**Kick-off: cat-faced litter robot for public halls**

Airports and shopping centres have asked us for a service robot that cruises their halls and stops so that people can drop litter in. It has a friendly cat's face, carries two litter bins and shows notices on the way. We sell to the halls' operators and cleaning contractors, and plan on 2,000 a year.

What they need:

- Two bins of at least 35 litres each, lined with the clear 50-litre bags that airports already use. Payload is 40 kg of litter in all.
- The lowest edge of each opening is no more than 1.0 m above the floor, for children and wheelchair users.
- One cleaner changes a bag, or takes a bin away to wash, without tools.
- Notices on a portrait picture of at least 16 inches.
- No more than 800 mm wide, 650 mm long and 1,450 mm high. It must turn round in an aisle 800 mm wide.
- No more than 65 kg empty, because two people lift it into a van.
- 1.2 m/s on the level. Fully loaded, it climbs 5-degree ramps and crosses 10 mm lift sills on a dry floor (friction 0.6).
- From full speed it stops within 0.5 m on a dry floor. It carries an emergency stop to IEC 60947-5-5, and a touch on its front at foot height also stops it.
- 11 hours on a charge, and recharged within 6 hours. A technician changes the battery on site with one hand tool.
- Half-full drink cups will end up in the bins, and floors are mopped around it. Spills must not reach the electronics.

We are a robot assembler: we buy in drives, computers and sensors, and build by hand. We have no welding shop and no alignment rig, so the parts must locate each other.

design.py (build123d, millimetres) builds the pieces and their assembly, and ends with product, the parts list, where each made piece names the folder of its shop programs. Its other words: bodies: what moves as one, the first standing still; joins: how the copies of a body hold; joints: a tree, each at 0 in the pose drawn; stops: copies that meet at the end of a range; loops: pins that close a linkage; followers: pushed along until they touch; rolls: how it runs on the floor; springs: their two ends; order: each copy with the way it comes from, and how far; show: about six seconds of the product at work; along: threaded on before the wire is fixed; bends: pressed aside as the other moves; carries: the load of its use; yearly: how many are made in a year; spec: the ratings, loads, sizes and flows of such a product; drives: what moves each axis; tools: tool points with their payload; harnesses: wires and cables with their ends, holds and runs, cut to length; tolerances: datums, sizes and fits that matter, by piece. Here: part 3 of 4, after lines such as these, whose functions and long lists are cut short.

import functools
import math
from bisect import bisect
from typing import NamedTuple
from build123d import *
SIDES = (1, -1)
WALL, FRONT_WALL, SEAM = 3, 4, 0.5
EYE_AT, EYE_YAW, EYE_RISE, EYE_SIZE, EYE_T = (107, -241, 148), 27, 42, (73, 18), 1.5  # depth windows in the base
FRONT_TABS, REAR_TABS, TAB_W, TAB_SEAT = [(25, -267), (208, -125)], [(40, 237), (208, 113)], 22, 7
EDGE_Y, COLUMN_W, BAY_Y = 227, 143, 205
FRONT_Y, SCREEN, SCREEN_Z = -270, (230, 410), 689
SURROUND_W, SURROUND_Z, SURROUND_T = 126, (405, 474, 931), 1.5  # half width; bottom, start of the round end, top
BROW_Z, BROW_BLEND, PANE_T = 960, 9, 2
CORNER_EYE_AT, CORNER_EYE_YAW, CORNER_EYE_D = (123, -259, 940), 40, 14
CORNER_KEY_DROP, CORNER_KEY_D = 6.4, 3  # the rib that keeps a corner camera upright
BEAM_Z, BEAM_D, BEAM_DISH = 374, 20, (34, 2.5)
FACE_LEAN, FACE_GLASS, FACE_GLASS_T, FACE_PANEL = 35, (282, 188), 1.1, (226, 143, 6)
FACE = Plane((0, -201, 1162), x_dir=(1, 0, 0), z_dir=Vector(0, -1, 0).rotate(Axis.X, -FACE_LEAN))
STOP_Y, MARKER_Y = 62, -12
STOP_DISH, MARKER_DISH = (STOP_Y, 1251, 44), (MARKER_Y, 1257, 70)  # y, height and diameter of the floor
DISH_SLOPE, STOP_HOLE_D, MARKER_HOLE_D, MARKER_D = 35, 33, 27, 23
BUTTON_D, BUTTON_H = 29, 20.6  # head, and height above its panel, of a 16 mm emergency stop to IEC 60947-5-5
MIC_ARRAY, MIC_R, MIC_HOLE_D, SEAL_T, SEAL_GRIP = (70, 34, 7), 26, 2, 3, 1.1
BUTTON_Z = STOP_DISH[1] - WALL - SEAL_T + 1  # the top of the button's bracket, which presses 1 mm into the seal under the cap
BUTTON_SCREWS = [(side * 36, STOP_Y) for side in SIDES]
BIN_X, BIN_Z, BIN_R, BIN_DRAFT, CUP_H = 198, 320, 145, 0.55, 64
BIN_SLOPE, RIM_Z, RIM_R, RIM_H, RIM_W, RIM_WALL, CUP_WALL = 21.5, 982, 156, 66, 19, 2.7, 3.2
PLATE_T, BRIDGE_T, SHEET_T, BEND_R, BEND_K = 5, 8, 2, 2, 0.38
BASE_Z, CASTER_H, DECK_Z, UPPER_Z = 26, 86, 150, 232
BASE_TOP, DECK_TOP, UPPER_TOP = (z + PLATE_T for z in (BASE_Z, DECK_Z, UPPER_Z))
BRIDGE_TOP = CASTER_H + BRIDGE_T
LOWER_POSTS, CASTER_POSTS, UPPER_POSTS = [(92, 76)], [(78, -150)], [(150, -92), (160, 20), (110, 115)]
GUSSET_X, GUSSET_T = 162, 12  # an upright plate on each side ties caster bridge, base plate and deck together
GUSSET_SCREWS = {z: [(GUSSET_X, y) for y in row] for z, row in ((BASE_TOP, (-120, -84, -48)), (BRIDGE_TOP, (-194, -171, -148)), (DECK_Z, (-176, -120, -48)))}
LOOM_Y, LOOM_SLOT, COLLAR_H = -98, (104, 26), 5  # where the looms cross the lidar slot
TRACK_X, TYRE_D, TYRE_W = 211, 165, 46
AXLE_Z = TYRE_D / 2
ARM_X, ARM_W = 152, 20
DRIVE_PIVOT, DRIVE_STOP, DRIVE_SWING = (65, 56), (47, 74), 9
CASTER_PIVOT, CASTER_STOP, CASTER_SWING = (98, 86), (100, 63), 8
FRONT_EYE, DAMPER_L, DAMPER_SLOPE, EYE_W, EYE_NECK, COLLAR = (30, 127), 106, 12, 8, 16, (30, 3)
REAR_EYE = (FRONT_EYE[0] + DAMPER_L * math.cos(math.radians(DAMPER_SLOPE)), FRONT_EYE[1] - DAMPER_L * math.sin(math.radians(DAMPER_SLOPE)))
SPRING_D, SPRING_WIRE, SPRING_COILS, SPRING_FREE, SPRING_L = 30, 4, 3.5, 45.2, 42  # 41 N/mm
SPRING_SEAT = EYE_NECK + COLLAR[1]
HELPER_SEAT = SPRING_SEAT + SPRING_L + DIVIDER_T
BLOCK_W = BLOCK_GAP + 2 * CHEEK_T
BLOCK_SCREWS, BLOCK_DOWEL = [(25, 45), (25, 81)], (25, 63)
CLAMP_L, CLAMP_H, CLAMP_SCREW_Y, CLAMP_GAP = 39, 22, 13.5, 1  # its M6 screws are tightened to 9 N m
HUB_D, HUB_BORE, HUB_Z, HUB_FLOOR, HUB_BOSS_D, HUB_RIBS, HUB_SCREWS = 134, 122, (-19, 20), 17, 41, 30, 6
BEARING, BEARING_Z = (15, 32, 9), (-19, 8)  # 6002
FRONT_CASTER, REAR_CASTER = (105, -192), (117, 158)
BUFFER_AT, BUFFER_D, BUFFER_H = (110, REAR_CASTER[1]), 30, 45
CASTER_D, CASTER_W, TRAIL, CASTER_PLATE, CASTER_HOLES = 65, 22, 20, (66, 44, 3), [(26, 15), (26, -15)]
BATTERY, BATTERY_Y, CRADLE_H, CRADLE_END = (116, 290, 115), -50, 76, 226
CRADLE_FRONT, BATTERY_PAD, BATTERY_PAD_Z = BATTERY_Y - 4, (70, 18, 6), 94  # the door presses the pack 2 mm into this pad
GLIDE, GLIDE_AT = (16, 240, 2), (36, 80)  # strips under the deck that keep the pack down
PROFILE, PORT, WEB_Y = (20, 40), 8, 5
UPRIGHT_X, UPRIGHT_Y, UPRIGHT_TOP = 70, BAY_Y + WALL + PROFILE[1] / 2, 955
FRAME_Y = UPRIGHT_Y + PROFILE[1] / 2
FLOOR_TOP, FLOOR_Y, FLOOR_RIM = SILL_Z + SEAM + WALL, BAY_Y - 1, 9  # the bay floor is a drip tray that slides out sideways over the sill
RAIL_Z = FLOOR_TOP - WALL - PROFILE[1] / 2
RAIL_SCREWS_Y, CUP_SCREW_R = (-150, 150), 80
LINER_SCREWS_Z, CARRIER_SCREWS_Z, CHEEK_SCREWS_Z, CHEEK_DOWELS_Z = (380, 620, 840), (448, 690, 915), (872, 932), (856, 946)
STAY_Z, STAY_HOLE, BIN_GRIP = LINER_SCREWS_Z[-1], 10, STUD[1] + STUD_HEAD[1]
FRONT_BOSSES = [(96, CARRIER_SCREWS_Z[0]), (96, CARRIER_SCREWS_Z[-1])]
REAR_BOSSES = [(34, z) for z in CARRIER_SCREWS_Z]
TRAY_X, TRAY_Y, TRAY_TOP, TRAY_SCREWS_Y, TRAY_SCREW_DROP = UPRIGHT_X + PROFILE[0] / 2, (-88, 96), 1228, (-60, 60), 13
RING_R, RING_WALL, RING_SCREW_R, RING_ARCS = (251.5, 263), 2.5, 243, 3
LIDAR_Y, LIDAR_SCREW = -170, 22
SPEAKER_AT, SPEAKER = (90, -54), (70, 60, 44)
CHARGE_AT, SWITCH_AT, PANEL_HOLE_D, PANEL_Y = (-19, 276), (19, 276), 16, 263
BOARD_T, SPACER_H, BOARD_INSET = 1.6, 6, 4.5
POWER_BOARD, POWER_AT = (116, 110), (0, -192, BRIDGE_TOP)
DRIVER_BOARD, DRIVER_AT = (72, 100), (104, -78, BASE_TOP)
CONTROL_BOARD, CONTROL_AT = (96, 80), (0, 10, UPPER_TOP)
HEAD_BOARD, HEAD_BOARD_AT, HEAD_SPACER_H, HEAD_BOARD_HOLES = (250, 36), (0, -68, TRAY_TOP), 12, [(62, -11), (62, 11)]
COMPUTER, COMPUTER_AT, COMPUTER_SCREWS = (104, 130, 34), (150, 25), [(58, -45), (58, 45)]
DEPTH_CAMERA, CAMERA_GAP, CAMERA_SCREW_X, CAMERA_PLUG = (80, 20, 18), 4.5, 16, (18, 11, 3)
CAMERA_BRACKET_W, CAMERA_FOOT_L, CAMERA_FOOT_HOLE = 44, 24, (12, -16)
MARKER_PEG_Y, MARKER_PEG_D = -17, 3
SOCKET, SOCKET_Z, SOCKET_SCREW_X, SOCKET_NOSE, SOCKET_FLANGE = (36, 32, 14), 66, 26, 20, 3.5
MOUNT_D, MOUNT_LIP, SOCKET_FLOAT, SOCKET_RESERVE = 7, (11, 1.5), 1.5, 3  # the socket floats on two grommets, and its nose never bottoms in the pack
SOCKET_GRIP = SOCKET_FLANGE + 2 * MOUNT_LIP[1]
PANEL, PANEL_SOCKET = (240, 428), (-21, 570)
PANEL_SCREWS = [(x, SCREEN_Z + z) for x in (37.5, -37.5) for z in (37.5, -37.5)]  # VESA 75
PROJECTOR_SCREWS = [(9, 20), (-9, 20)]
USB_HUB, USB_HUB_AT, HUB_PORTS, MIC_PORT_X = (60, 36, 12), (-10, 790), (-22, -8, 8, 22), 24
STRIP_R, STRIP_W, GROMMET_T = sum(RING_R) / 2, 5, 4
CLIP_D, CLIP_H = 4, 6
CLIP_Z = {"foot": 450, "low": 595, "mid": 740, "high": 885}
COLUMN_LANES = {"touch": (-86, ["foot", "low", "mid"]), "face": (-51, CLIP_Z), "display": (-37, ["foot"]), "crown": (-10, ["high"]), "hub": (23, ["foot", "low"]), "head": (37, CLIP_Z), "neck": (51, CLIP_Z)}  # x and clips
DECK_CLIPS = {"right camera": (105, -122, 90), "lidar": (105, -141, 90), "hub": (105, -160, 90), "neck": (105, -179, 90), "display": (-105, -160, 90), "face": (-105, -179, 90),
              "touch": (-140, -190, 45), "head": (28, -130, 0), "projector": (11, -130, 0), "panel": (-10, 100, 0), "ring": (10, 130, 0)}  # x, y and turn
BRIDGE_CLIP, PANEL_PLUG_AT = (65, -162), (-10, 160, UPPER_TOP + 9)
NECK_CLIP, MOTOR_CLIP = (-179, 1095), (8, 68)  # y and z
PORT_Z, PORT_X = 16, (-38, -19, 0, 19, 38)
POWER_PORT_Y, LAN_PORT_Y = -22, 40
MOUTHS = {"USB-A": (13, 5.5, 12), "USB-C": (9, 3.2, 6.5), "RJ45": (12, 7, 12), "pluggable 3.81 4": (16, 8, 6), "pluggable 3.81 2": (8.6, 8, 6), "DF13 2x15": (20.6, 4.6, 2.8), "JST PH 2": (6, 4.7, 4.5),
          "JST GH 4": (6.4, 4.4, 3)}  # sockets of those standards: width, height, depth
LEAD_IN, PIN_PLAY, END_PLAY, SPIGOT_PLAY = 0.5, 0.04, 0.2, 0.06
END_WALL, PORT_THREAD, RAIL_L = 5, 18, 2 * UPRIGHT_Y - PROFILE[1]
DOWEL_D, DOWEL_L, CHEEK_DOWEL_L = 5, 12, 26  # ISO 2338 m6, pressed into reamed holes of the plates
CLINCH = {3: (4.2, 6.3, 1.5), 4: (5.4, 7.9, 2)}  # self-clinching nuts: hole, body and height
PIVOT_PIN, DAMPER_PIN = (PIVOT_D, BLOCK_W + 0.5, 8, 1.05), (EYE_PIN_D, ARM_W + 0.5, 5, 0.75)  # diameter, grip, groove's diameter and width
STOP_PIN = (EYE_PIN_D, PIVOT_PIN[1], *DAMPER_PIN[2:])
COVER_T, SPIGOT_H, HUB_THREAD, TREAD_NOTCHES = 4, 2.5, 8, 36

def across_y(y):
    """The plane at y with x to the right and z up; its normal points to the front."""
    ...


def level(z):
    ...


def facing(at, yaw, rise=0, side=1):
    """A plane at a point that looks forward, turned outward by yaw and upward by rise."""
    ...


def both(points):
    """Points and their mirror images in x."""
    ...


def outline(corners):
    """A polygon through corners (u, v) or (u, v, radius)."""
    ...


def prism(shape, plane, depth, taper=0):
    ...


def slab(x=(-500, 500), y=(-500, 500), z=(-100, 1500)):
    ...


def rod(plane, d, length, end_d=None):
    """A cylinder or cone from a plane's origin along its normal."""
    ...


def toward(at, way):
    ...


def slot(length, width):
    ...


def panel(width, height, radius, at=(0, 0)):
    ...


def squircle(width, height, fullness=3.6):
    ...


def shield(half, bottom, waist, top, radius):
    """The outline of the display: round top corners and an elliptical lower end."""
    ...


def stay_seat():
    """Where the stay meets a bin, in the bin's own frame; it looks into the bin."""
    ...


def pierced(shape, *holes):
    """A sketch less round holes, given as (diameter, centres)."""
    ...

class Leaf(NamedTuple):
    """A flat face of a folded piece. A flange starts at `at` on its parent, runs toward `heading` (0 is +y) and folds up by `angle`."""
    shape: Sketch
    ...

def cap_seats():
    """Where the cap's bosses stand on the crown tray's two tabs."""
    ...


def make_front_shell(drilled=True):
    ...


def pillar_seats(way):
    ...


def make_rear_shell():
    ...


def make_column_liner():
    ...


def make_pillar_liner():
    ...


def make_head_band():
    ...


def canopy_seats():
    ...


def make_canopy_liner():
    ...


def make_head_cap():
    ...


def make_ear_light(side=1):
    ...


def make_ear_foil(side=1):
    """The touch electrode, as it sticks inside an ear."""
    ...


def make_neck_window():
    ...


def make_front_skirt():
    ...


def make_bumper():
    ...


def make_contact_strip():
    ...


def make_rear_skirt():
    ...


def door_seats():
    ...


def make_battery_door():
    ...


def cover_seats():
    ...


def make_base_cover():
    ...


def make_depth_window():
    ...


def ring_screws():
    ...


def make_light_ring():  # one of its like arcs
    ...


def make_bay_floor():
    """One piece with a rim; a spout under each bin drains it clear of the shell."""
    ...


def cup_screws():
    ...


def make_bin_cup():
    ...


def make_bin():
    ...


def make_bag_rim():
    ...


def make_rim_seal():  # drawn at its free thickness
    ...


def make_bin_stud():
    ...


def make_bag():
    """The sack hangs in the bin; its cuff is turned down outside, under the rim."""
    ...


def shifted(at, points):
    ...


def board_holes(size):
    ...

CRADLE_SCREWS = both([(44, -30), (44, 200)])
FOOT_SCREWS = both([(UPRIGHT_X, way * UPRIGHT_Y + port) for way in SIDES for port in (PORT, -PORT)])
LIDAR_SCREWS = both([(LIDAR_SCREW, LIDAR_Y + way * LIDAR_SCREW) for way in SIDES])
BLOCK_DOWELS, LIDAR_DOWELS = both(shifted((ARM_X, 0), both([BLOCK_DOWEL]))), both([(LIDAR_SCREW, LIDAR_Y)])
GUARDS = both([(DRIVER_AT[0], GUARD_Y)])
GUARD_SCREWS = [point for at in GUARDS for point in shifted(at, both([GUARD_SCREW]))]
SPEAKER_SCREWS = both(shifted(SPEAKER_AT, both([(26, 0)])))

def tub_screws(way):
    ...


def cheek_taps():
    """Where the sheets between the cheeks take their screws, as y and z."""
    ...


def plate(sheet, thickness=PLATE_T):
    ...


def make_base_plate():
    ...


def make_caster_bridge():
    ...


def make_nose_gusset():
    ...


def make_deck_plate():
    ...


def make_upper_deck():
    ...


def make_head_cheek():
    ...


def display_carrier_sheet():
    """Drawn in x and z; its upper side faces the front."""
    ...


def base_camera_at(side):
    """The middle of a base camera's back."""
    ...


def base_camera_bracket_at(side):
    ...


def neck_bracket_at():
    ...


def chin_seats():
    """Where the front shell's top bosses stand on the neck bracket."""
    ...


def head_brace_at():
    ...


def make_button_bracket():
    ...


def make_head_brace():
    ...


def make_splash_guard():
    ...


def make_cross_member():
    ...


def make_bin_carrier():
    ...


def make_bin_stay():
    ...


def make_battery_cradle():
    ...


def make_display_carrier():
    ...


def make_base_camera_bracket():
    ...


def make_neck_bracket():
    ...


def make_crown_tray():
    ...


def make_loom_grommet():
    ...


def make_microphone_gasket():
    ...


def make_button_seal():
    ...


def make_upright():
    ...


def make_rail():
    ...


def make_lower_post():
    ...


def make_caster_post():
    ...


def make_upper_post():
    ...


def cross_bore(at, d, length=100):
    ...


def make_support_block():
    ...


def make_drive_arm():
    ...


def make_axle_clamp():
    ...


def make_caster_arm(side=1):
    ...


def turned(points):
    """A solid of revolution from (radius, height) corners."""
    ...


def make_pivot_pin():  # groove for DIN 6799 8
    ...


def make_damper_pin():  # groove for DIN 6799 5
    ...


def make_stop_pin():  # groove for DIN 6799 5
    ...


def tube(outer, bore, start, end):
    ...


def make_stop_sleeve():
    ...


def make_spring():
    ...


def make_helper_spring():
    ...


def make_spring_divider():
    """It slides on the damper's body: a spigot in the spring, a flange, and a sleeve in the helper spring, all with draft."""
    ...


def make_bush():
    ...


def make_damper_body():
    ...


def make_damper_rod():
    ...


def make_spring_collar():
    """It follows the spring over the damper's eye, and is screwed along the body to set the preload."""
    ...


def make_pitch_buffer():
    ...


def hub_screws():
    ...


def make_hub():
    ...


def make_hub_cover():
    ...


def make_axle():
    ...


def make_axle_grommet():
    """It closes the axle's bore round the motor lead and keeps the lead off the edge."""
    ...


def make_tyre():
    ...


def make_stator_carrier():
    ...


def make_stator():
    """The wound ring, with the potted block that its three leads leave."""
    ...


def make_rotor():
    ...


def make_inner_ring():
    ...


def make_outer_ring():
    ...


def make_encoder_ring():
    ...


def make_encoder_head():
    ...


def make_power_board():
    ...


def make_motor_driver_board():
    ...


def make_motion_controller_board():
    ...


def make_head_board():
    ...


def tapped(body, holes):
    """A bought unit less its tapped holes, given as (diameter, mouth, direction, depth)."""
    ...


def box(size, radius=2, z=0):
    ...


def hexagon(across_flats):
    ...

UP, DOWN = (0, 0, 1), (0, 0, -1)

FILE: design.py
TAPS = {
    "Depth camera": [(3, (side * CAMERA_SCREW_X, 0, 0), UP, 6) for side in SIDES],
    "Lidar": [(4, (x, y - LIDAR_Y, 0), DOWN, 9) for x, y in LIDAR_SCREWS],
    "Speaker": [(4, (side * 26, 0, 0), DOWN, 9) for side in SIDES],
    "Front display": [(4, (x, z - SCREEN_Z, 0), UP, 8) for x, z in PANEL_SCREWS],
    "Pitch buffer": [(6, (0, 0, 0), DOWN, 13)],
    "Floor projector": [(3, (x, y, 0), UP, 8) for x, y in PROJECTOR_SCREWS],
}


def ports(kinds, side):
    """A computer's sockets: a row in front, counted from the robot's middle, and supply and network on its inner side."""
    front = {name: (kind, Plane((side * x, -COMPUTER[1] / 2, PORT_Z), (1, 0, 0), (0, -1, 0))) for (name, kind), x in zip(kinds.items(), PORT_X)}
    inner = lambda y: Plane((-side * COMPUTER[0] / 2, y, PORT_Z), (0, 1, 0), (-side, 0, 0))
    return front | {"supply": (f"pluggable 3.81 {3 + side}", inner(POWER_PORT_Y)), "network": ("RJ45", inner(LAN_PORT_Y))}


SOCKETS = {
    "Navigation computer": ports(dict.fromkeys(("left camera", "right camera", "lidar", "hub", "neck"), "USB-A"), 1),
    "Display computer": ports({"right speaker": "JST PH 2", "left speaker": "JST PH 2", "display": "DF13 2x15", "touch": "USB-C", "face": "DF13 2x15"}, -1),
    "Depth camera": {"usb": ("USB-C", Plane((0, 0, 0), (1, 0, 0), DOWN))},
    "Front display": {"video": ("DF13 2x15", Plane((PANEL_SOCKET[0], PANEL_SOCKET[1] - SCREEN_Z, 0), (1, 0, 0), DOWN))},
    "Face display": {"video": ("DF13 2x15", Plane((-45, -45, -FACE_GLASS_T - FACE_PANEL[2]), (1, 0, 0), DOWN)),
                     "touch": ("JST GH 4", Plane((-100, -45, -FACE_GLASS_T - FACE_PANEL[2]), (1, 0, 0), DOWN))},
    "Microphone array": {"usb": ("JST GH 4", Plane((MIC_PORT_X, 0, -MIC_ARRAY[2]), (1, 0, 0), DOWN))},
    "USB hub": {"host": ("USB-C", Plane((HUB_PORTS[-1], USB_HUB[1] / 2, CLIP_H), (1, 0, 0), (0, 1, 0))),
                **{name: ("JST GH 4", Plane((x, -USB_HUB[1] / 2, CLIP_H), (1, 0, 0), (0, -1, 0))) for name, x in zip(("right", "marker", "microphones", "left"), HUB_PORTS)}},
}


def socketed(body, name):
    return body.cut(*[prism(panel(*MOUTHS[kind][:2], 0.5), mouth_plane, -MOUTHS[kind][2]) for kind, mouth_plane in SOCKETS[name].values()])


def make_depth_camera():
    lenses = [rod(toward((x, 0, DEPTH_CAMERA[2] - 1), UP), d, 2) for x, d in ((-23, 11), (0, 8), (23, 11))]
    return tapped(socketed(prism(slot(*DEPTH_CAMERA[:2]), Plane.XY, DEPTH_CAMERA[2]).cut(*lenses), "Depth camera"), TAPS["Depth camera"])

def make_lidar():
    foot = box((58, 58, 14), 8, -14).cut(*[rod(toward((x, y - LIDAR_Y, 0), DOWN), DOWEL_D + PIN_PLAY, 9) for x, y in LIDAR_DOWELS])
    return tapped(foot + turned([(0, -14), (25, -14), (22, -42, 3), (0, -42)]), TAPS["Lidar"])


def make_speaker():
    cone = rod(toward((0, -SPEAKER[1] / 2, -SPEAKER[2] / 2), (0, 1, 0)), 36, 7, 12)
    return tapped(box(SPEAKER, 8, -SPEAKER[2]) - cone, TAPS["Speaker"])


def make_front_display():
    deep = -FRONT_Y - FRAME_Y - SHEET_T
    return tapped(socketed(box((*PANEL, deep - FRONT_WALL - SEAM)) - box((*SCREEN, 2), 1, deep - FRONT_WALL - 2 * SEAM), "Front display"), TAPS["Front display"])


def display_surround_sheet():
    return Leaf(shield(SURROUND_W, *SURROUND_Z, 20) - panel(SCREEN[0] + 1, SCREEN[1] + 1, 1.5, (0, SCREEN_Z)))


def make_display_surround():
    return plate(display_surround_sheet(), SURROUND_T)


def make_display_glass():
    return prism(shield(SURROUND_W, *SURROUND_Z, 20), Plane.XY, PANE_T)


def make_face_glass():
    return prism(squircle(*FACE_GLASS), level(-FACE_GLASS_T), FACE_GLASS_T)


def make_face_display():
    return socketed(box(FACE_PANEL, 3, -FACE_GLASS_T - FACE_PANEL[2]), "Face display")


def make_floor_projector():
    barrel = rod(toward((0, 16, 21), Vector(0, -1, 0).rotate(Axis.X, -30)), BEAM_D - 2, 32)
    return tapped(slab((-14, 14), (2, 35), (0, 24)) + barrel, TAPS["Floor projector"])


def make_corner_camera():
    r = CORNER_EYE_D / 2
    return turned([(0, -13), (r - 0.05, -13), (r - 0.05, 0), (r + 1, 0), (r + 1, 1), (4, 1), (0, 1.8)]) + rod(toward((0, -CORNER_KEY_DROP, 0), DOWN), CORNER_KEY_D - 0.1, FRONT_WALL)


def make_stop_button():  # body and button as one piece
    return turned([(0, -24), (7, -24), (7, -10), (8, -10), (8, 0), (11, 0), (11, 5), (8, 5), (8, 10), (BUTTON_D / 2, 10, 1), (BUTTON_D / 2, BUTTON_H - 1.5, 2), (0, BUTTON_H)])


def make_marker_camera():
    lug = slab((-4, 4), (MARKER_PEG_Y - 3, 0), (0, 3)) + rod(toward((0, MARKER_PEG_Y, 0), DOWN), MARKER_PEG_D, SHEET_T)
    return turned([(0, -20), (7, -20), (7, -10), (8, -10), (8, 0), (MARKER_D / 2, 0), (MARKER_D / 2, 33, 1), (7, 33), (0, 35)]) + lug


def make_microphone_array():
    return socketed(tube(*MIC_ARRAY[:2], -MIC_ARRAY[2], 0), "Microphone array")


def make_charge_socket():
    return turned([(0, -18), (7, -18), (7, -11), (8, -11), (8, 0), (9.5, 0), (9.5, 2), (8, 2), (8, 6), (6.3, 6), (6.3, -2), (0, -2)])


def make_power_switch():  # body and button as one piece
    return turned([(0, -26), (7, -26), (7, -11), (8, -11), (8, 0), (9, 0), (8.5, 1.5), (6, 1.5), (6, 2.5), (0, 2.5)])


def make_panel_nut():
    return prism(pierced(hexagon(19), (PANEL_HOLE_D, [(0, 0)])), Plane.XY, 3)


def make_battery():
    (wide, long, high), pocket = BATTERY, CRADLE_FRONT - SHEET_T - MOUNT_LIP[1] + SOCKET_NOSE + SOCKET_RESERVE - BATTERY_Y
    with BuildPart() as pack:
        add(prism(panel(wide, high, 6, (0, high / 2)), across_y(long), long))
        chamfer(pack.edges().filter_by(Plane.XZ), 1.5)
        add(prism(panel(SOCKET[0] + 0.2, SOCKET[2] + 0.2, 2, (0, SOCKET_Z - BASE_TOP - SHEET_T)), across_y(pocket), pocket), mode=Mode.SUBTRACT)
        add([slab(x=(x - 6, x + 6), z=(0, 3)) for x, _ in CRADLE_SCREWS[:2]], mode=Mode.SUBTRACT)
        add(prism(panel(66, 24, 8, (0, high - 34)), across_y(long), 20), mode=Mode.SUBTRACT)
    return pack.part


def make_battery_socket():
    flange = prism(pierced(panel(2 * SOCKET_SCREW_X + 16, SOCKET[2] + 6, 3), (MOUNT_D, both([(SOCKET_SCREW_X, 0)]))), Plane.XY, SOCKET_FLANGE)
    nose = box((SOCKET[0], SOCKET[2], SOCKET[1]), 2, -SOCKET_NOSE)
    return flange + nose.chamfer(1.5, None, nose.edges().group_by(Axis.Z)[0])


def make_socket_grommet():
    lip, thick = MOUNT_LIP
    return tube(lip, 3.2, -thick, SOCKET_FLANGE + thick) - tube(lip + 1, MOUNT_D, 0, SOCKET_FLANGE)


def make_battery_pad():
    return box(BATTERY_PAD)


def make_glide_strip():
    return box(GLIDE)


def make_computer(name):
    wide, long, high = COMPUTER
    with BuildPart() as case:
        add(box((wide, long, high - 4), 3, 4))
        with BuildSketch():
            with Locations(both([(wide / 2 + 4, 0)])):
                RectangleRounded(16, long - 20, 3)
            with Locations(both(COMPUTER_SCREWS)):
                Circle(2.25, mode=Mode.SUBTRACT)
        extrude(amount=3)
        add([slab(sorted((side * (wide / 2 - 4), side * wide / 2)), (-50, 50), (0, 5)) for side in SIDES])
        with BuildSketch(level(high)):
            with GridLocations(8, 0, 11, 1):
                Rectangle(5, long)
        extrude(amount=-6, mode=Mode.SUBTRACT)
        add(rod(toward((0, long / 2, PORT_Z), (0, 1, 0)), 9, 50, 7))  # its stub antenna
    return socketed(case.part, name)


def make_usb_hub():
    return socketed(box(USB_HUB), "USB hub")


def make_led_strip():
    return tube(2 * STRIP_R + STRIP_W, 2 * STRIP_R - STRIP_W, -2, 0)


def make_cable_clip():
    return box((11, 12, CLIP_H + 3.5), 1) - rod(toward((0, -10, CLIP_H), (0, 1, 0)), CLIP_D, 20)


def make_caster_plate():
    wide, long, thick = CASTER_PLATE
    return prism(pierced(panel(wide, long, 5), (5.5, both(CASTER_HOLES))), level(CASTER_H - thick), thick) + rod(level(CASTER_H - 8), 38, 6)


def make_caster_fork():
    crown, hub = CASTER_H - 8, CASTER_D / 2
    with BuildPart() as fork_:
        add(prism(outline([(-14, crown - 2), (TRAIL - 6, hub - 8, 6), (TRAIL + 9, hub - 8, 6), (14, crown - 2)]), Plane.YZ.offset(-CASTER_W / 2 - 3), CASTER_W + 6))
        add(slab(x=(-CASTER_W / 2 - 0.5, CASTER_W / 2 + 0.5), z=(0, crown - 7)), mode=Mode.SUBTRACT)
        add([rod(level(crown - 7), 40, 7), cross_bore((TRAIL, hub), 8, CASTER_W + 9)])
    return fork_.part


def make_caster_wheel():
    r, half = CASTER_D / 2, CASTER_W / 2
    side = [(4.02, half), (11, half), (13, half - 3), (r - 10, half - 3), (r - 8, half), (r, half, 5)]
    return turned(side + [(c[0], -c[1], *c[2:]) for c in side[::-1]])


# ---------------------------------------------------------------- standard parts
HEADS = {"ISO4762": {3: (5.5, 3, 2.5), 5: (8.5, 5, 4), 6: (10, 6, 5)}, "ISO7380": {3: (5.7, 1.65, 2), 4: (7.6, 2.2, 2.5), 5: (9.5, 2.75, 3), 6: (10.5, 3.3, 4)}, "TAPPING": {3.5: (6.6, 2.9, 2.5)}}


@functools.cache
def make_screw(standard):
    kind, size = standard.split()
    d, length = map(float, size.lstrip("M").split("x"))
    wide, high, key = HEADS[kind][d]
    head = [(wide / 2, 0.9 * high), (0.45 * wide, high)] if kind == "ISO4762" else [(wide / 2, 0.2 * high), (0.42 * wide, 0.55 * high), (0.25 * wide, high)]
    tip = [(0.1 * d, -length), (d / 2, 0.8 * d - length)] if kind == "TAPPING" else [(0.4 * d, -length), (d / 2, 0.1 * d - length)]
    return turned([(0, -length), *tip, (d / 2, 0), (wide / 2, 0), *head, (0, high)]) - prism(hexagon(key), level(0.45 * high), high)


def make_lock_nut():
    return prism(hexagon(8), Plane.XY, 4.7) + rod(Plane.XY, 7.5, 6.2) - rod(Plane.XY, 5, 7)


def make_clinch_nut(size):
    shank, body, high = CLINCH[size]
    return tube(shank, size, -0.9, 0) + tube(body, size, 0, high)


def make_dowel(length):
    r = DOWEL_D / 2
    return turned([(0, 0), (r - 0.3, 0), (r, 0.8), (r, length - 0.8), (r - 0.3, length), (0, length)])


def make_spacer(high=SPACER_H):
    return prism(hexagon(5), Plane.XY, high) + rod(level(-5), 3, 5) - rod(level(high - 5), 3, 5)


def make_e_clip(groove=8, outside=16, thick=1):
    return tube(outside, groove, 0, thick) - slab((0, 20), (-0.42 * groove, 0.42 * groove))


# ---------------------------------------------------------------- where the copies stand; the left one (+x) comes first
FORE, AFT = (0, -1, 0), (0, 1, 0)


def seat(at, way):
    return toward(at, way).location


def on_level(points, z, way=UP):
    return [seat((x, y, z), way) for x, y in points]


def on_wall(points, y, way):
    return [seat((x, y, z), way) for x, z in points]


def beneath(place, points):
    """Screws that come up through the underside of a sheet."""
    return [place * Pos(x, y) * Rot(180, 0, 0) for x, y in points]


def in_wheel(side):
    return Plane((side * TRACK_X, 0, AXLE_Z), (0, side, 0), (side, 0, 0)).location


def in_damper(side):
    return Pos(side * ARM_X, *FRONT_EYE) * Rot(-90 - DAMPER_SLOPE, 0, 0)


def across_arm(points, out, way=1):
    """Along the suspension's pins, at a distance outward from the arms' middle."""
    return [seat((side * (ARM_X + out), y, z), (side * way, 0, 0)) for side in SIDES for y, z in points]


def board_at(at, spacer=SPACER_H):
    return Pos(at[0], at[1], at[2] + spacer)


HERE = [Location()]
WHEELS = [in_wheel(side) for side in SIDES]
ARMS = [Pos(side * ARM_X, 0, 0) for side in SIDES]
CASTERS = both([FRONT_CASTER, REAR_CASTER])
BINS = [Rot(0, 0, turn) * Pos(BIN_X, 0, BIN_Z) for turn in (0, 180)]
CARRIER = across_y(-FRAME_Y).location
SHELF = CARRIER * display_carrier_sheet().flanges[0].place()
SOCKET_SEAT = across_y(CRADLE_FRONT - SHEET_T - MOUNT_LIP[1]).location * Pos(0, SOCKET_Z)
SPACERS = [(*point, at[2]) for at, size in ((DRIVER_AT, DRIVER_BOARD), (both([DRIVER_AT])[1], DRIVER_BOARD), (POWER_AT, POWER_BOARD), (CONTROL_AT, CONTROL_BOARD)) for point in shifted(at, board_holes(size))]
HEAD_SPACERS = shifted(HEAD_BOARD_AT, both(HEAD_BOARD_HOLES))
CHEEK_SCREWS = {sheet: [seat((side * (TRAY_X + PLATE_T), y, z), (side, 0, 0)) for side in SIDES for y, z in taps] for sheet, taps in cheek_taps().items()}
PIVOTS, STOPS, EYES = (DRIVE_PIVOT, CASTER_PIVOT), (DRIVE_STOP, CASTER_STOP), (FRONT_EYE, REAR_EYE)
on_uprights = lambda heights: both([(UPRIGHT_X, z) for z in heights])
NECK_WAY = Vector(0, 0, 1).rotate(Axis.X, -FACE_LEAN)
CLIPS = {  # what each clip sticks on, and where; the cable runs along its y
    **{(lane, row): ("Display carrier-1", *beneath(CARRIER, [(x, CLIP_Z[row])])) for lane, (x, rows) in COLUMN_LANES.items() for row in rows},
    **{(f"{hand} camera", "bridge"): ("Caster bridge-1", Pos(x, y, BRIDGE_TOP)) for hand, (x, y) in zip(("left", "right"), both([BRIDGE_CLIP]))},
    **{(lane, "deck"): ("Upper deck-1", Pos(x, y, UPPER_TOP) * Rot(0, 0, turn)) for lane, (x, y, turn) in DECK_CLIPS.items()},
    **{(lane, "cheek"): (f"Head cheek-{k}", Plane((side * TRAY_X, *NECK_CLIP), NECK_WAY.cross(Vector(-side, 0, 0)), (-side, 0, 0)).location) for k, (lane, side) in enumerate((("head", 1), ("crown", -1)), 1)},
    **{("motor", side): ("Battery cradle-1", Plane((side * (BATTERY[0] / 2 + SEAM + SHEET_T), *MOTOR_CLIP), (0, side, 0), (side, 0, 0)).location) for side in SIDES},
}

AT = {
    **dict.fromkeys(("Front shell", "Rear shell", "Column liner", "Pillar liner", "Head band", "Canopy liner", "Head cap", "Left ear light", "Right ear light", "Neck window",
                     "Front skirt", "Bumper", "Rear skirt", "Battery door", "Base cover", "Contact strip", "Left ear foil", "Right ear foil"), HERE),
    **dict.fromkeys(("Axle", "Stator carrier", "Stator", "Rotor", "Hub", "Hub cover", "Tyre", "Encoder ring", "Encoder head", "Axle grommet"), WHEELS),
    **dict.fromkeys(("Bin cup", "Bin", "Bag", "Rim seal"), BINS),
    "Bin stud": [place * stay_seat().location for place in BINS],
    "Yellow bag rim": BINS[:1],
    "Grey bag rim": BINS[1:],
    "Depth window": [facing(EYE_AT, EYE_YAW, EYE_RISE, side).offset(-EYE_T).location for side in SIDES],
    "Display surround": [across_y(FRONT_Y).location],
    "Display glass": [across_y(FRONT_Y - SURROUND_T).location],
    "Light ring": [Pos(0, 0, UPPER_Z) * Rot(0, 0, k * 360 / RING_ARCS) for k in range(RING_ARCS)],
    "LED strip": [Pos(0, 0, UPPER_Z)],
    "Bay floor": [Pos(0, 0, FLOOR_TOP)],
    "Bin carrier": [Pos(0, 0, BIN_Z - PLATE_T)],
    "Bin stay": [Pos(0, 0, STAY_Z + STAY_HOLE + BEND_R)],
    "Base plate": [Pos(0, 0, BASE_Z)],
    "Caster bridge": [Pos(0, 0, CASTER_H)],
    "Deck plate": [Pos(0, 0, DECK_Z)],
    "Upper deck": [Pos(0, 0, UPPER_Z)],
    "Nose gusset": [Pos(side * GUSSET_X, 0, 0) for side in SIDES],
    "Lower post": on_level(both(LOWER_POSTS), BASE_TOP),
    "Caster post": on_level(both(CASTER_POSTS), BRIDGE_TOP),
    "Upper post": on_level(both(UPPER_POSTS), DECK_TOP),
    "Battery cradle": [Pos(0, 0, BASE_TOP)],
    "Base camera bracket": [base_camera_bracket_at(side) for side in SIDES],
    "Loom grommet": [Pos(0, LOOM_Y, UPPER_TOP), *beneath(Pos(0, LOOM_Y, UPPER_TOP + GROMMET_T), [(0, 0)])],
    "Upright": [Pos(side * UPRIGHT_X, y, UPPER_TOP) * Rot(0, 0, turn) for y, turn in ((-UPRIGHT_Y, 0), (UPRIGHT_Y, 180)) for side in SIDES],
    "Rail": [Pos(side * UPRIGHT_X, RAIL_L / 2, RAIL_Z) * Rot(90, 0, 0) for side in SIDES],
    "Cross member": [across_y(FRAME_Y + SHEET_T).location * Pos(0, z) for z in CARRIER_SCREWS_Z],
    "Display carrier": [CARRIER],
    "Head cheek": [Plane.YZ.offset(x).location for x in (TRAY_X, -TRAY_X - PLATE_T)],
    "Neck bracket": [neck_bracket_at()],
    "Crown tray": [Pos(0, 0, TRAY_TOP - SHEET_T)],
    "Head brace": [head_brace_at()],
    "Cheek dowel": [seat((side * (TRAY_X + PLATE_T - CHEEK_DOWEL_L), -UPRIGHT_Y, z), (side, 0, 0)) for side in SIDES for z in CHEEK_DOWELS_Z],
    "Dowel": on_level(BLOCK_DOWELS, BASE_Z) + on_level(LIDAR_DOWELS, UPPER_TOP, DOWN),
    "Splash guard": [Pos(x, y, BASE_TOP) for x, y in GUARDS],
    "Pitch buffer": on_level(both([BUFFER_AT]), DECK_Z),
    "Support block": ARMS,
    "Drive arm": ARMS,
    "Left caster arm": ARMS[:1],
    "Right caster arm": ARMS[1:],
    "Axle clamp": [arm * Pos(0, 0, AXLE_Z) for arm in ARMS],
    "Pivot pin": across_arm(PIVOTS, -BLOCK_W / 2),
    "Pivot clip": across_arm(PIVOTS, PIVOT_PIN[1] - BLOCK_W / 2),
    "Damper pin": across_arm(EYES, -ARM_W / 2),
    "Damper clip": across_arm(EYES, DAMPER_PIN[1] - ARM_W / 2),
    "Stop pin": across_arm(STOPS, -BLOCK_W / 2),
    "Stop clip": across_arm(STOPS, STOP_PIN[1] - BLOCK_W / 2),
    "Stop sleeve": across_arm(STOPS, 0),
    "Bush": across_arm(PIVOTS, ARM_W / 2) + across_arm(PIVOTS, -ARM_W / 2, -1),
    **dict.fromkeys(("Damper body", "Spring collar"), [in_damper(side) for side in SIDES]),
    "Damper rod": [in_damper(side) * Pos(0, 0, DAMPER_L) * Rot(180, 0, 0) for side in SIDES],
    "Spring": [in_damper(side) * Pos(0, 0, SPRING_SEAT) for side in SIDES],
    "Spring divider": [in_damper(side) * Pos(0, 0, SPRING_SEAT + SPRING_L) for side in SIDES],
    "Helper spring": [in_damper(side) * Pos(0, 0, HELPER_SEAT) for side in SIDES],
    **dict.fromkeys(("Bearing inner ring", "Bearing outer ring"), [wheel * Pos(0, 0, z) for wheel in WHEELS for z in BEARING_Z]),
    **dict.fromkeys(("Caster plate", "Caster fork"), [Pos(x, y) for x, y in CASTERS]),
    "Caster wheel": [seat((x, y + TRAIL, CASTER_D / 2), (1, 0, 0)) for x, y in CASTERS],
    "Power board": [board_at(POWER_AT)],
    "Motor driver board": [board_at(at) for at in both([DRIVER_AT])],
    "Motion controller board": [board_at(CONTROL_AT)],
    "Head board": [board_at(HEAD_BOARD_AT, HEAD_SPACER_H)],
    "Battery": [Pos(0, BATTERY_Y, BASE_TOP + SHEET_T)],
    "Battery socket": [SOCKET_SEAT],
    "Socket grommet": [SOCKET_SEAT * Pos(side * SOCKET_SCREW_X, 0) for side in SIDES],
    "Battery pad": [across_y(CRADLE_FRONT + BATTERY_PAD[2]).location * Pos(0, BATTERY_PAD_Z)],
    "Glide strip": beneath(Pos(0, 0, DECK_Z), both([GLIDE_AT])),
    "Navigation computer": [Pos(*COMPUTER_AT, UPPER_TOP)],
    "Display computer": [Pos(*both([COMPUTER_AT])[1], UPPER_TOP)],
    "Lidar": [Pos(0, LIDAR_Y, UPPER_Z)],
    "Speaker": [Pos(x, y, UPPER_Z) for x, y in both([SPEAKER_AT])],
    "Depth camera": [base_camera_at(side).location for side in SIDES] + [neck_bracket_at() * Pos(0, 0, SHEET_T)],
    "Corner camera": [facing(CORNER_EYE_AT, CORNER_EYE_YAW, 0, side).location for side in SIDES],
    "Marker camera": [Pos(0, MARKER_Y, TRAY_TOP)],
    **dict.fromkeys(("Microphone array", "Microphone gasket"), [Pos(0, MARKER_Y, MARKER_DISH[1] - WALL - SEAL_T)]),
    "Button seal": [Pos(0, STOP_Y, STOP_DISH[1] - WALL - SEAL_T)],
    "Stop button": [Pos(0, STOP_Y, BUTTON_Z)],
    "Button bracket": [Pos(0, STOP_Y, BUTTON_Z - SHEET_T)],
    "Charge socket": on_wall([CHARGE_AT], PANEL_Y, AFT),
    "Power switch": on_wall([SWITCH_AT], PANEL_Y, AFT),
    "Panel nut": [seat((0, y, z - SHEET_T), DOWN) for y, z in ((STOP_Y, BUTTON_Z), (MARKER_Y, TRAY_TOP))] + on_wall([CHARGE_AT, SWITCH_AT], PANEL_Y - WALL, FORE),
    "Front display": [CARRIER * Pos(0, SCREEN_Z, SHEET_T)],
    "Floor projector": [SHELF * Pos(0, 0, SHEET_T)],
    "Face glass": [FACE.location],
    "Face display": [FACE.location],
    "USB hub": beneath(CARRIER, [USB_HUB_AT]),
    "Cable clip": [place for _, place in CLIPS.values()],
    "Board spacer": [Pos(*at) for at in SPACERS],
    "Head board spacer": on_level(HEAD_SPACERS, TRAY_TOP),
    "Cheek nut": [seat((side * (TRAY_X - PROFILE[0]), -UPRIGHT_Y, z), (-side, 0, 0)) for side in SIDES for z in CHEEK_SCREWS_Z],
}

SCREWS = {
    "Block screw, thread lock": ("ISO7380 M6x16", on_level([(side * ARM_X + x, y) for side in SIDES for x, y in both(BLOCK_SCREWS)], BASE_Z, DOWN)),
    "Clamp screw, thread lock": ("ISO4762 M6x40", on_level([(side * ARM_X, way * CLAMP_SCREW_Y) for side in SIDES for way in SIDES], AXLE_Z - CLAMP_GAP / 2 - CLAMP_H, DOWN)),
    "Hub screw, thread lock": ("ISO7380 M3x10", [at for wheel in WHEELS for at in beneath(wheel * Pos(0, 0, HUB_Z[0] - COVER_T), hub_screws())]),
    "Caster screw, thread lock": ("ISO7380 M5x10", on_level([point for at in CASTERS for point in shifted(at, both(CASTER_HOLES))], CASTER_H - CASTER_PLATE[2], DOWN)),
    "Base plate screw, thread lock": ("ISO7380 M6x16", on_level(both(LOWER_POSTS + GUSSET_SCREWS[BASE_TOP]), BASE_Z, DOWN)),
    "Bridge screw, thread lock": ("ISO7380 M6x20", on_level(both(CASTER_POSTS + GUSSET_SCREWS[BRIDGE_TOP]), CASTER_H, DOWN)),
    "Deck screw, thread lock": ("ISO7380 M6x16", on_level(both(UPPER_POSTS), DECK_Z, DOWN) + on_level(both(CASTER_POSTS + GUSSET_SCREWS[DECK_Z] + LOWER_POSTS), DECK_TOP)),
    "Upper deck screw, thread lock": ("ISO7380 M6x16", on_level(both(UPPER_POSTS), UPPER_TOP)),
    "Foot screw, thread lock": ("ISO7380 M6x16", on_level(FOOT_SCREWS, UPPER_Z, DOWN)),
    "Rail screw, thread lock": ("ISO7380 M6x55", [at for way in SIDES for at in on_wall(on_uprights((RAIL_Z + PORT, RAIL_Z - PORT)), way * FRAME_Y, (0, way, 0))]),
    "Cradle screw": ("ISO7380 M4x8", on_level(CRADLE_SCREWS, BASE_TOP + SHEET_T)),
    "Guard screw": ("ISO7380 M4x8", on_level(GUARD_SCREWS, BASE_TOP + SHEET_T)),
    "Buffer screw, thread lock": ("ISO7380 M6x16", on_level(both([BUFFER_AT]), DECK_TOP)),
    "Socket screw": ("ISO7380 M3x10", [at * Pos(0, 0, SOCKET_FLANGE + MOUNT_LIP[1]) for at in AT["Socket grommet"]]),
    "Board screw": ("ISO7380 M3x6", [Pos(x, y, z + SPACER_H + BOARD_T) for x, y, z in SPACERS] + on_level(HEAD_SPACERS, TRAY_TOP + HEAD_SPACER_H + BOARD_T)),
    "Camera screw": ("ISO7380 M3x6", [at for camera in AT["Depth camera"] for at in beneath(camera * Pos(0, 0, -SHEET_T), both([(CAMERA_SCREW_X, 0)]))]),
    "Bracket screw": ("ISO7380 M4x8", [at for bracket in AT["Base camera bracket"] for at in beneath(bracket, both([CAMERA_FOOT_HOLE]))]),
    "Cover screw": ("ISO7380 M4x8", [plane.offset(2.5).location for plane in cover_seats()]),
    "Lidar screw": ("ISO7380 M4x12", on_level(LIDAR_SCREWS, UPPER_TOP)),
    "Speaker screw": ("ISO7380 M4x12", on_level(SPEAKER_SCREWS, UPPER_TOP)),
    "Light ring screw": ("ISO7380 M4x8", on_level(ring_screws(), UPPER_Z - WALL, DOWN)),
    "Computer screw": ("ISO7380 M4x8", on_level(both(shifted(COMPUTER_AT, both(COMPUTER_SCREWS))), UPPER_TOP + 3)),
    "Display screw": ("ISO7380 M4x8", beneath(CARRIER, PANEL_SCREWS)),
    "Projector screw": ("ISO7380 M3x8", beneath(SHELF, PROJECTOR_SCREWS)),
    "Carrier screw": ("ISO7380 M4x8", on_wall(on_uprights(CARRIER_SCREWS_Z[::2]), -FRAME_Y - SHEET_T, FORE)),
    "Cross member screw": ("ISO7380 M4x8", on_wall(on_uprights(CARRIER_SCREWS_Z), FRAME_Y + SHEET_T, AFT)),
    "Cheek bolt": ("ISO7380 M5x35", [seat((side * (TRAY_X + PLATE_T), -UPRIGHT_Y, z), (side, 0, 0)) for side in SIDES for z in CHEEK_SCREWS_Z]),
    "Cheek screw": ("ISO7380 M4x10", [at for some in CHEEK_SCREWS.values() for at in some]),
    "Front shell screw": ("TAPPING 3.5x9.5", on_wall(both(FRONT_BOSSES), -FRAME_Y, AFT) + [seat(plane.offset(-SHEET_T).origin, AFT) for plane in chin_seats()]),
    "Pillar screw": ("TAPPING 3.5x9.5", [plane.offset(2.5).location for plane in pillar_seats(-1)]),
    "Rear shell screw": ("TAPPING 3.5x9.5", on_wall(both(REAR_BOSSES), FRAME_Y, FORE)),
    "Tub screw": ("ISO7380 M4x8", on_level(tub_screws(-1) + tub_screws(1), UPPER_TOP + WALL - 0.05)),
    "Button bracket screw": ("ISO7380 M4x8", on_level(BUTTON_SCREWS, TRAY_TOP + SHEET_T)),
    "Cap screw": ("TAPPING 3.5x9.5", [plane.offset(-SHEET_T).location * Rot(180, 0, 0) for plane in cap_seats()]),
    "Canopy screw": ("ISO7380 M4x8", [plane.offset(2.5).location for plane in canopy_seats()]),
    "Liner screw": ("ISO7380 M4x8", [at for way in SIDES for at in on_wall(on_uprights(LINER_SCREWS_Z[:-1]), -way * BAY_Y, (0, way, 0))]),
    "Stay screw": ("ISO7380 M4x10", [at for way in SIDES for at in on_wall(on_uprights([STAY_Z]), way * (SHEET_T - BAY_Y), (0, way, 0))]),
    "Bin screw": ("ISO7380 M4x10", [place * stay_seat().offset(BIN_GRIP).location for place in BINS]),
    "Skirt screw": ("ISO7380 M4x8", on_level(both(FRONT_TABS + REAR_TABS), BASE_Z - WALL + 0.05, DOWN)),
    "Door screw": ("ISO7380 M4x8", [plane.offset(2.5).location for plane in door_seats()]),
    "Bin carrier screw": ("ISO7380 M5x18", on_level(both([(UPRIGHT_X, y) for y in RAIL_SCREWS_Y]), BIN_Z)),
    "Cup screw": ("ISO7380 M4x8", [place * Pos(x, y, CUP_WALL) for place in BINS for x, y in cup_screws()]),
}
AT.update({name: places for name, (_, places) in SCREWS.items()})


def nuts_in(sheet, screws, grip):
    """Clinch nuts on the far side of a sheet, for screws that pass through grip before it."""
    return [(sheet, *beneath(at * Pos(0, 0, -grip - SHEET_T), [(0, 0)])) for at in screws]


NUTS = {
    "M3 clinch nut": nuts_in("Battery cradle-1", AT["Socket screw"], SOCKET_GRIP) + nuts_in("Crown tray-1", AT["Head board spacer"], 0),
    "M4 clinch nut": [*nuts_in("Battery cradle-1", AT["Door screw"], 2.5), *nuts_in("Crown tray-1", AT["Canopy screw"], 2.5), *nuts_in("Crown tray-1", AT["Button bracket screw"], SHEET_T),
                      *(nut for sheet, screws in CHEEK_SCREWS.items() for nut in nuts_in(sheet, screws, PLATE_T)), *nuts_in("Bin stay-1", AT["Bin screw"], BIN_GRIP)],
}
AT.update({name: [place for _, place in nuts] for name, nuts in NUTS.items()})


if __name__ == "__main__":
    axle = make_axle()
    stator_carrier = make_stator_carrier()
    stator = make_stator()
    rotor = make_rotor()
    hub = make_hub()
    hub_cover = make_hub_cover()
    tyre = make_tyre()
    encoder_ring = make_encoder_ring()
    encoder_head = make_encoder_head()
    axle_grommet = make_axle_grommet()
    bin_cup = make_bin_cup()
    bin_piece = make_bin()
    bag = make_bag()
    depth_window = make_depth_window()
    rim_seal = make_rim_seal()
    bin_stud = make_bin_stud()
    light_ring = make_light_ring()
    splash_guard = make_splash_guard()
    pitch_buffer = make_pitch_buffer()
    spring_collar = make_spring_collar()
    socket_grommet = make_socket_grommet()
    glide_strip = make_glide_strip()
    dowel = make_dowel(DOWEL_L)
    cheek_dowel = make_dowel(CHEEK_DOWEL_L)
    nose_gusset = make_nose_gusset()
    lower_post = make_lower_post()

    caster_post = make_caster_post()
    upper_post = make_upper_post()
    base_camera_bracket = make_base_camera_bracket()
    loom_grommet = make_loom_grommet()
    upright = make_upright()
    rail = make_rail()
    cross_member = make_cross_member()
    head_cheek = make_head_cheek()
    support_block = make_support_block()
    drive_arm = make_drive_arm()
    axle_clamp = make_axle_clamp()
    pivot_pin = make_pivot_pin()
    pivot_clip = make_e_clip(8, 16, 1)
    damper_pin = make_damper_pin()
    damper_clip = make_e_clip(5, 11, 0.7)
    stop_pin = make_stop_pin()
    stop_clip = make_e_clip(5, 11, 0.7)
    stop_sleeve = make_stop_sleeve()
    bush = make_bush()
    damper_body = make_damper_body()
    damper_rod = make_damper_rod()
    spring = make_spring()
    helper_spring = make_helper_spring()
    spring_divider = make_spring_divider()
    bearing_inner_ring = make_inner_ring()
    bearing_outer_ring = make_outer_ring()
    caster_plate = make_caster_plate()
    caster_fork = make_caster_fork()
    caster_wheel = make_caster_wheel()
    motor_driver_board = make_motor_driver_board()
    speaker = make_speaker()
    depth_camera = make_depth_camera()
    corner_camera = make_corner_camera()
    panel_nut = make_panel_nut()
    cable_clip = make_cable_clip()
    board_spacer = make_spacer()
    head_board_spacer = make_spacer(HEAD_SPACER_H)
    cheek_nut = make_lock_nut()
    m3_clinch_nut = make_clinch_nut(3)
    m4_clinch_nut = make_clinch_nut(4)
    assembly = Compound(children=[
        AT["Front shell"][0] * make_front_shell(),  # Front shell-1
        AT["Rear shell"][0] * make_rear_shell(),  # Rear shell-1
        AT["Column liner"][0] * make_column_liner(),  # Column liner-1
        AT["Pillar liner"][0] * make_pillar_liner(),  # Pillar liner-1
        AT["Head band"][0] * make_head_band(),  # Head band-1
        AT["Canopy liner"][0] * make_canopy_liner(),  # Canopy liner-1
        AT["Head cap"][0] * make_head_cap(),  # Head cap-1
        AT["Left ear light"][0] * make_ear_light(1),  # Left ear light-1
        AT["Right ear light"][0] * make_ear_light(-1),  # Right ear light-1
        AT["Left ear foil"][0] * make_ear_foil(1),  # Left ear foil-1
        AT["Right ear foil"][0] * make_ear_foil(-1),  # Right ear foil-1
        AT["Neck window"][0] * make_neck_window(),  # Neck window-1
        AT["Front skirt"][0] * make_front_skirt(),  # Front skirt-1
        AT["Bumper"][0] * make_bumper(),  # Bumper-1
        AT["Contact strip"][0] * make_contact_strip(),  # Contact strip-1
        AT["Rear skirt"][0] * make_rear_skirt(),  # Rear skirt-1
        AT["Battery door"][0] * make_battery_door(),  # Battery door-1
        AT["Base cover"][0] * make_base_cover(),  # Base cover-1
        *[at * axle for at in AT["Axle"]],  # Axle
        *[at * stator_carrier for at in AT["Stator carrier"]],  # Stator carrier
        *[at * stator for at in AT["Stator"]],  # Stator
        *[at * rotor for at in AT["Rotor"]],  # Rotor
        *[at * hub for at in AT["Hub"]],  # Hub
        *[at * hub_cover for at in AT["Hub cover"]],  # Hub cover
        *[at * tyre for at in AT["Tyre"]],  # Tyre
        *[at * encoder_ring for at in AT["Encoder ring"]],  # Encoder ring
        *[at * encoder_head for at in AT["Encoder head"]],  # Encoder head
        *[at * axle_grommet for at in AT["Axle grommet"]],  # Axle grommet
        *[at * bin_cup for at in AT["Bin cup"]],  # Bin cup
        *[at * bin_piece for at in AT["Bin"]],  # Bin
        *[at * bag for at in AT["Bag"]],  # Bag
        AT["Yellow bag rim"][0] * make_bag_rim(),  # Yellow bag rim-1
        AT["Grey bag rim"][0] * make_bag_rim(),  # Grey bag rim-1
        *[at * rim_seal for at in AT["Rim seal"]],  # Rim seal
        *[at * bin_stud for at in AT["Bin stud"]],  # Bin stud
        *[at * depth_window for at in AT["Depth window"]],  # Depth window
        AT["Display surround"][0] * make_display_surround(),  # Display surround-1
        AT["Display glass"][0] * make_display_glass(),  # Display glass-1
        *[at * light_ring for at in AT["Light ring"]],  # Light ring
        AT["LED strip"][0] * make_led_strip(),  # LED strip-1
        AT["Bay floor"][0] * make_bay_floor(),  # Bay floor-1
        AT["Bin carrier"][0] * make_bin_carrier(),  # Bin carrier-1
        AT["Bin stay"][0] * make_bin_stay(),  # Bin stay-1
        AT["Base plate"][0] * make_base_plate(),  # Base plate-1
        AT["Caster bridge"][0] * make_caster_bridge(),  # Caster bridge-1
        AT["Deck plate"][0] * make_deck_plate(),  # Deck plate-1
        AT["Upper deck"][0] * make_upper_deck(),  # Upper deck-1
        *[at * nose_gusset for at in AT["Nose gusset"]],  # Nose gusset
        *[at * lower_post for at in AT["Lower post"]],  # Lower post
        *[at * caster_post for at in AT["Caster post"]],  # Caster post
        *[at * upper_post for at in AT["Upper post"]],  # Upper post
        AT["Battery cradle"][0] * make_battery_cradle(),  # Battery cradle-1
        *[at * base_camera_bracket for at in AT["Base camera bracket"]],  # Base camera bracket
        *[at * loom_grommet for at in AT["Loom grommet"]],  # Loom grommet
        *[at * upright for at in AT["Upright"]],  # Upright
        *[at * rail for at in AT["Rail"]],  # Rail
        *[at * cross_member for at in AT["Cross member"]],  # Cross member
        AT["Display carrier"][0] * make_display_carrier(),  # Display carrier-1
        *[at * head_cheek for at in AT["Head cheek"]],  # Head cheek
        AT["Neck bracket"][0] * make_neck_bracket(),  # Neck bracket-1
        AT["Crown tray"][0] * make_crown_tray(),  # Crown tray-1
        AT["Head brace"][0] * make_head_brace(),  # Head brace-1
        *[at * cheek_dowel for at in AT["Cheek dowel"]],  # Cheek dowel
        *[at * dowel for at in AT["Dowel"]],  # Dowel
        *[at * splash_guard for at in AT["Splash guard"]],  # Splash guard
        *[at * support_block for at in AT["Support block"]],  # Support block
        *[at * drive_arm for at in AT["Drive arm"]],  # Drive arm
        AT["Left caster arm"][0] * make_caster_arm(1),  # Left caster arm-1
        AT["Right caster arm"][0] * make_caster_arm(-1),  # Right caster arm-1
        *[at * axle_clamp for at in AT["Axle clamp"]],  # Axle clamp
        *[at * pivot_pin for at in AT["Pivot pin"]],  # Pivot pin
        *[at * pivot_clip for at in AT["Pivot clip"]],  # Pivot clip
        *[at * damper_pin for at in AT["Damper pin"]],  # Damper pin
        *[at * damper_clip for at in AT["Damper clip"]],  # Damper clip
        *[at * stop_pin for at in AT["Stop pin"]],  # Stop pin
        *[at * stop_clip for at in AT["Stop clip"]],  # Stop clip
        *[at * stop_sleeve for at in AT["Stop sleeve"]],  # Stop sleeve
        *[at * bush for at in AT["Bush"]],  # Bush
        *[at * damper_body for at in AT["Damper body"]],  # Damper body
        *[at * damper_rod for at in AT["Damper rod"]],  # Damper rod
        *[at * spring for at in AT["Spring"]],  # Spring
        *[at * helper_spring for at in AT["Helper spring"]],  # Helper spring
        *[at * spring_divider for at in AT["Spring divider"]],  # Spring divider
        *[at * spring_collar for at in AT["Spring collar"]],  # Spring collar
        *[at * pitch_buffer for at in AT["Pitch buffer"]],  # Pitch buffer
        *[at * bearing_inner_ring for at in AT["Bearing inner ring"]],  # Bearing inner ring
        *[at * bearing_outer_ring for at in AT["Bearing outer ring"]],  # Bearing outer ring
        *[at * caster_plate for at in AT["Caster plate"]],  # Caster plate
        *[at * caster_fork for at in AT["Caster fork"]],  # Caster fork
        *[at * caster_wheel for at in AT["Caster wheel"]],  # Caster wheel
        AT["Power board"][0] * make_power_board(),  # Power board-1
        *[at * motor_driver_board for at in AT["Motor driver board"]],  # Motor driver board
        AT["Motion controller board"][0] * make_motion_controller_board(),  # Motion controller board-1
        AT["Head board"][0] * make_head_board(),  # Head board-1
        AT["Battery"][0] * make_battery(),  # Battery-1
        AT["Battery socket"][0] * make_battery_socket(),  # Battery socket-1
        *[at * socket_grommet for at in AT["Socket grommet"]],  # Socket grommet
        AT["Battery pad"][0] * make_battery_pad(),  # Battery pad-1
        *[at * glide_strip for at in AT["Glide strip"]],  # Glide strip
        AT["Navigation computer"][0] * make_computer("Navigation computer"),  # Navigation computer-1
        AT["Display computer"][0] * make_computer("Display computer"),  # Display computer-1
        AT["Lidar"][0] * make_lidar(),  # Lidar-1
        *[at * speaker for at in AT["Speaker"]],  # Speaker
        *[at * depth_camera for at in AT["Depth camera"]],  # Depth camera
        *[at * corner_camera for at in AT["Corner camera"]],  # Corner camera
        AT["Marker camera"][0] * make_marker_camera(),  # Marker camera-1
        AT["Microphone array"][0] * make_microphone_array(),  # Microphone array-1
        AT["Microphone gasket"][0] * make_microphone_gasket(),  # Microphone gasket-1
        AT["Button seal"][0] * make_button_seal(),  # Button seal-1
        AT["Button bracket"][0] * make_button_bracket(),  # Button bracket-1
        AT["Stop button"][0] * make_stop_button(),  # Stop button-1
        AT["Charge socket"][0] * make_charge_socket(),  # Charge socket-1
        AT["Power switch"][0] * make_power_switch(),  # Power switch-1
        *[at * panel_nut for at in AT["Panel nut"]],  # Panel nut
        AT["Front display"][0] * make_front_display(),  # Front display-1
        AT["Floor projector"][0] * make_floor_projector(),  # Floor projector-1
        AT["Face glass"][0] * make_face_glass(),  # Face glass-1
        AT["Face display"][0] * make_face_display(),  # Face display-1
        AT["USB hub"][0] * make_usb_hub(),  # USB hub-1
        *[at * cable_clip for at in AT["Cable clip"]],  # Cable clip
        *[at * board_spacer for at in AT["Board spacer"]],  # Board spacer
        *[at * head_board_spacer for at in AT["Head board spacer"]],  # Head board spacer
        *[at * cheek_nut for at in AT["Cheek nut"]],  # Cheek nut
        *[at * make_screw(SCREWS["Block screw, thread lock"][0]) for at in AT["Block screw, thread lock"]],  # Block screw, thread lock
        *[at * make_screw(SCREWS["Clamp screw, thread lock"][0]) for at in AT["Clamp screw, thread lock"]],  # Clamp screw, thread lock
        *[at * make_screw(SCREWS["Hub screw, thread lock"][0]) for at in AT["Hub screw, thread lock"]],  # Hub screw, thread lock
        *[at * make_screw(SCREWS["Caster screw, thread lock"][0]) for at in AT["Caster screw, thread lock"]],  # Caster screw, thread lock
        *[at * make_screw(SCREWS["Base plate screw, thread lock"][0]) for at in AT["Base plate screw, thread lock"]],  # Base plate screw, thread lock
        *[at * make_screw(SCREWS["Bridge screw, thread lock"][0]) for at in AT["Bridge screw, thread lock"]],  # Bridge screw, thread lock
        *[at * make_screw(SCREWS["Deck screw, thread lock"][0]) for at in AT["Deck screw, thread lock"]],  # Deck screw, thread lock
        *[at * make_screw(SCREWS["Upper deck screw, thread lock"][0]) for at in AT["Upper deck screw, thread lock"]],  # Upper deck screw, thread lock
        *[at * make_screw(SCREWS["Foot screw, thread lock"][0]) for at in AT["Foot screw, thread lock"]],  # Foot screw, thread lock
        *[at * make_screw(SCREWS["Rail screw, thread lock"][0]) for at in AT["Rail screw, thread lock"]],  # Rail screw, thread lock
        *[at * make_screw(SCREWS["Cradle screw"][0]) for at in AT["Cradle screw"]],  # Cradle screw
        *[at * make_screw(SCREWS["Guard screw"][0]) for at in AT["Guard screw"]],  # Guard screw
        *[at * make_screw(SCREWS["Buffer screw, thread lock"][0]) for at in AT["Buffer screw, thread lock"]],  # Buffer screw, thread lock
        *[at * make_screw(SCREWS["Socket screw"][0]) for at in AT["Socket screw"]],  # Socket screw
        *[at * make_screw(SCREWS["Board screw"][0]) for at in AT["Board screw"]],  # Board screw
        *[at * make_screw(SCREWS["Camera screw"][0]) for at in AT["Camera screw"]],  # Camera screw
        *[at * make_screw(SCREWS["Bracket screw"][0]) for at in AT["Bracket screw"]],  # Bracket screw
        *[at * make_screw(SCREWS["Cover screw"][0]) for at in AT["Cover screw"]],  # Cover screw
        *[at * make_screw(SCREWS["Lidar screw"][0]) for at in AT["Lidar screw"]],  # Lidar screw
        *[at * make_screw(SCREWS["Speaker screw"][0]) for at in AT["Speaker screw"]],  # Speaker screw
        *[at * make_screw(SCREWS["Light ring screw"][0]) for at in AT["Light ring screw"]],  # Light ring screw
        *[at * make_screw(SCREWS["Computer screw"][0]) for at in AT["Computer screw"]],  # Computer screw
        *[at * make_screw(SCREWS["Display screw"][0]) for at in AT["Display screw"]],  # Display screw
        *[at * make_screw(SCREWS["Projector screw"][0]) for at in AT["Projector screw"]],  # Projector screw
        *[at * make_screw(SCREWS["Carrier screw"][0]) for at in AT["Carrier screw"]],  # Carrier screw
        *[at * make_screw(SCREWS["Cross member screw"][0]) for at in AT["Cross member screw"]],  # Cross member screw
        *[at * make_screw(SCREWS["Cheek bolt"][0]) for at in AT["Cheek bolt"]],  # Cheek bolt
        *[at * make_screw(SCREWS["Cheek screw"][0]) for at in AT["Cheek screw"]],  # Cheek screw
        *[at * make_screw(SCREWS["Front shell screw"][0]) for at in AT["Front shell screw"]],  # Front shell screw
        *[at * make_screw(SCREWS["Rear shell screw"][0]) for at in AT["Rear shell screw"]],  # Rear shell screw
        *[at * make_screw(SCREWS["Pillar screw"][0]) for at in AT["Pillar screw"]],  # Pillar screw
        *[at * make_screw(SCREWS["Tub screw"][0]) for at in AT["Tub screw"]],  # Tub screw
        *[at * make_screw(SCREWS["Button bracket screw"][0]) for at in AT["Button bracket screw"]],  # Button bracket screw
        *[at * make_screw(SCREWS["Cap screw"][0]) for at in AT["Cap screw"]],  # Cap screw
        *[at * make_screw(SCREWS["Canopy screw"][0]) for at in AT["Canopy screw"]],  # Canopy screw
        *[at * make_screw(SCREWS["Liner screw"][0]) for at in AT["Liner screw"]],  # Liner screw
        *[at * make_screw(SCREWS["Stay screw"][0]) for at in AT["Stay screw"]],  # Stay screw
        *[at * make_screw(SCREWS["Bin screw"][0]) for at in AT["Bin screw"]],  # Bin screw
        *[at * make_screw(SCREWS["Skirt screw"][0]) for at in AT["Skirt screw"]],  # Skirt screw
        *[at * make_screw(SCREWS["Door screw"][0]) for at in AT["Door screw"]],  # Door screw
        *[at * make_screw(SCREWS["Bin carrier screw"][0]) for at in AT["Bin carrier screw"]],  # Bin carrier screw
        *[at * make_screw(SCREWS["Cup screw"][0]) for at in AT["Cup screw"]],  # Cup screw
        *[at * m3_clinch_nut for at in AT["M3 clinch nut"]],  # M3 clinch nut
        *[at * m4_clinch_nut for at in AT["M4 clinch nut"]],  # M4 clinch nut
    ])
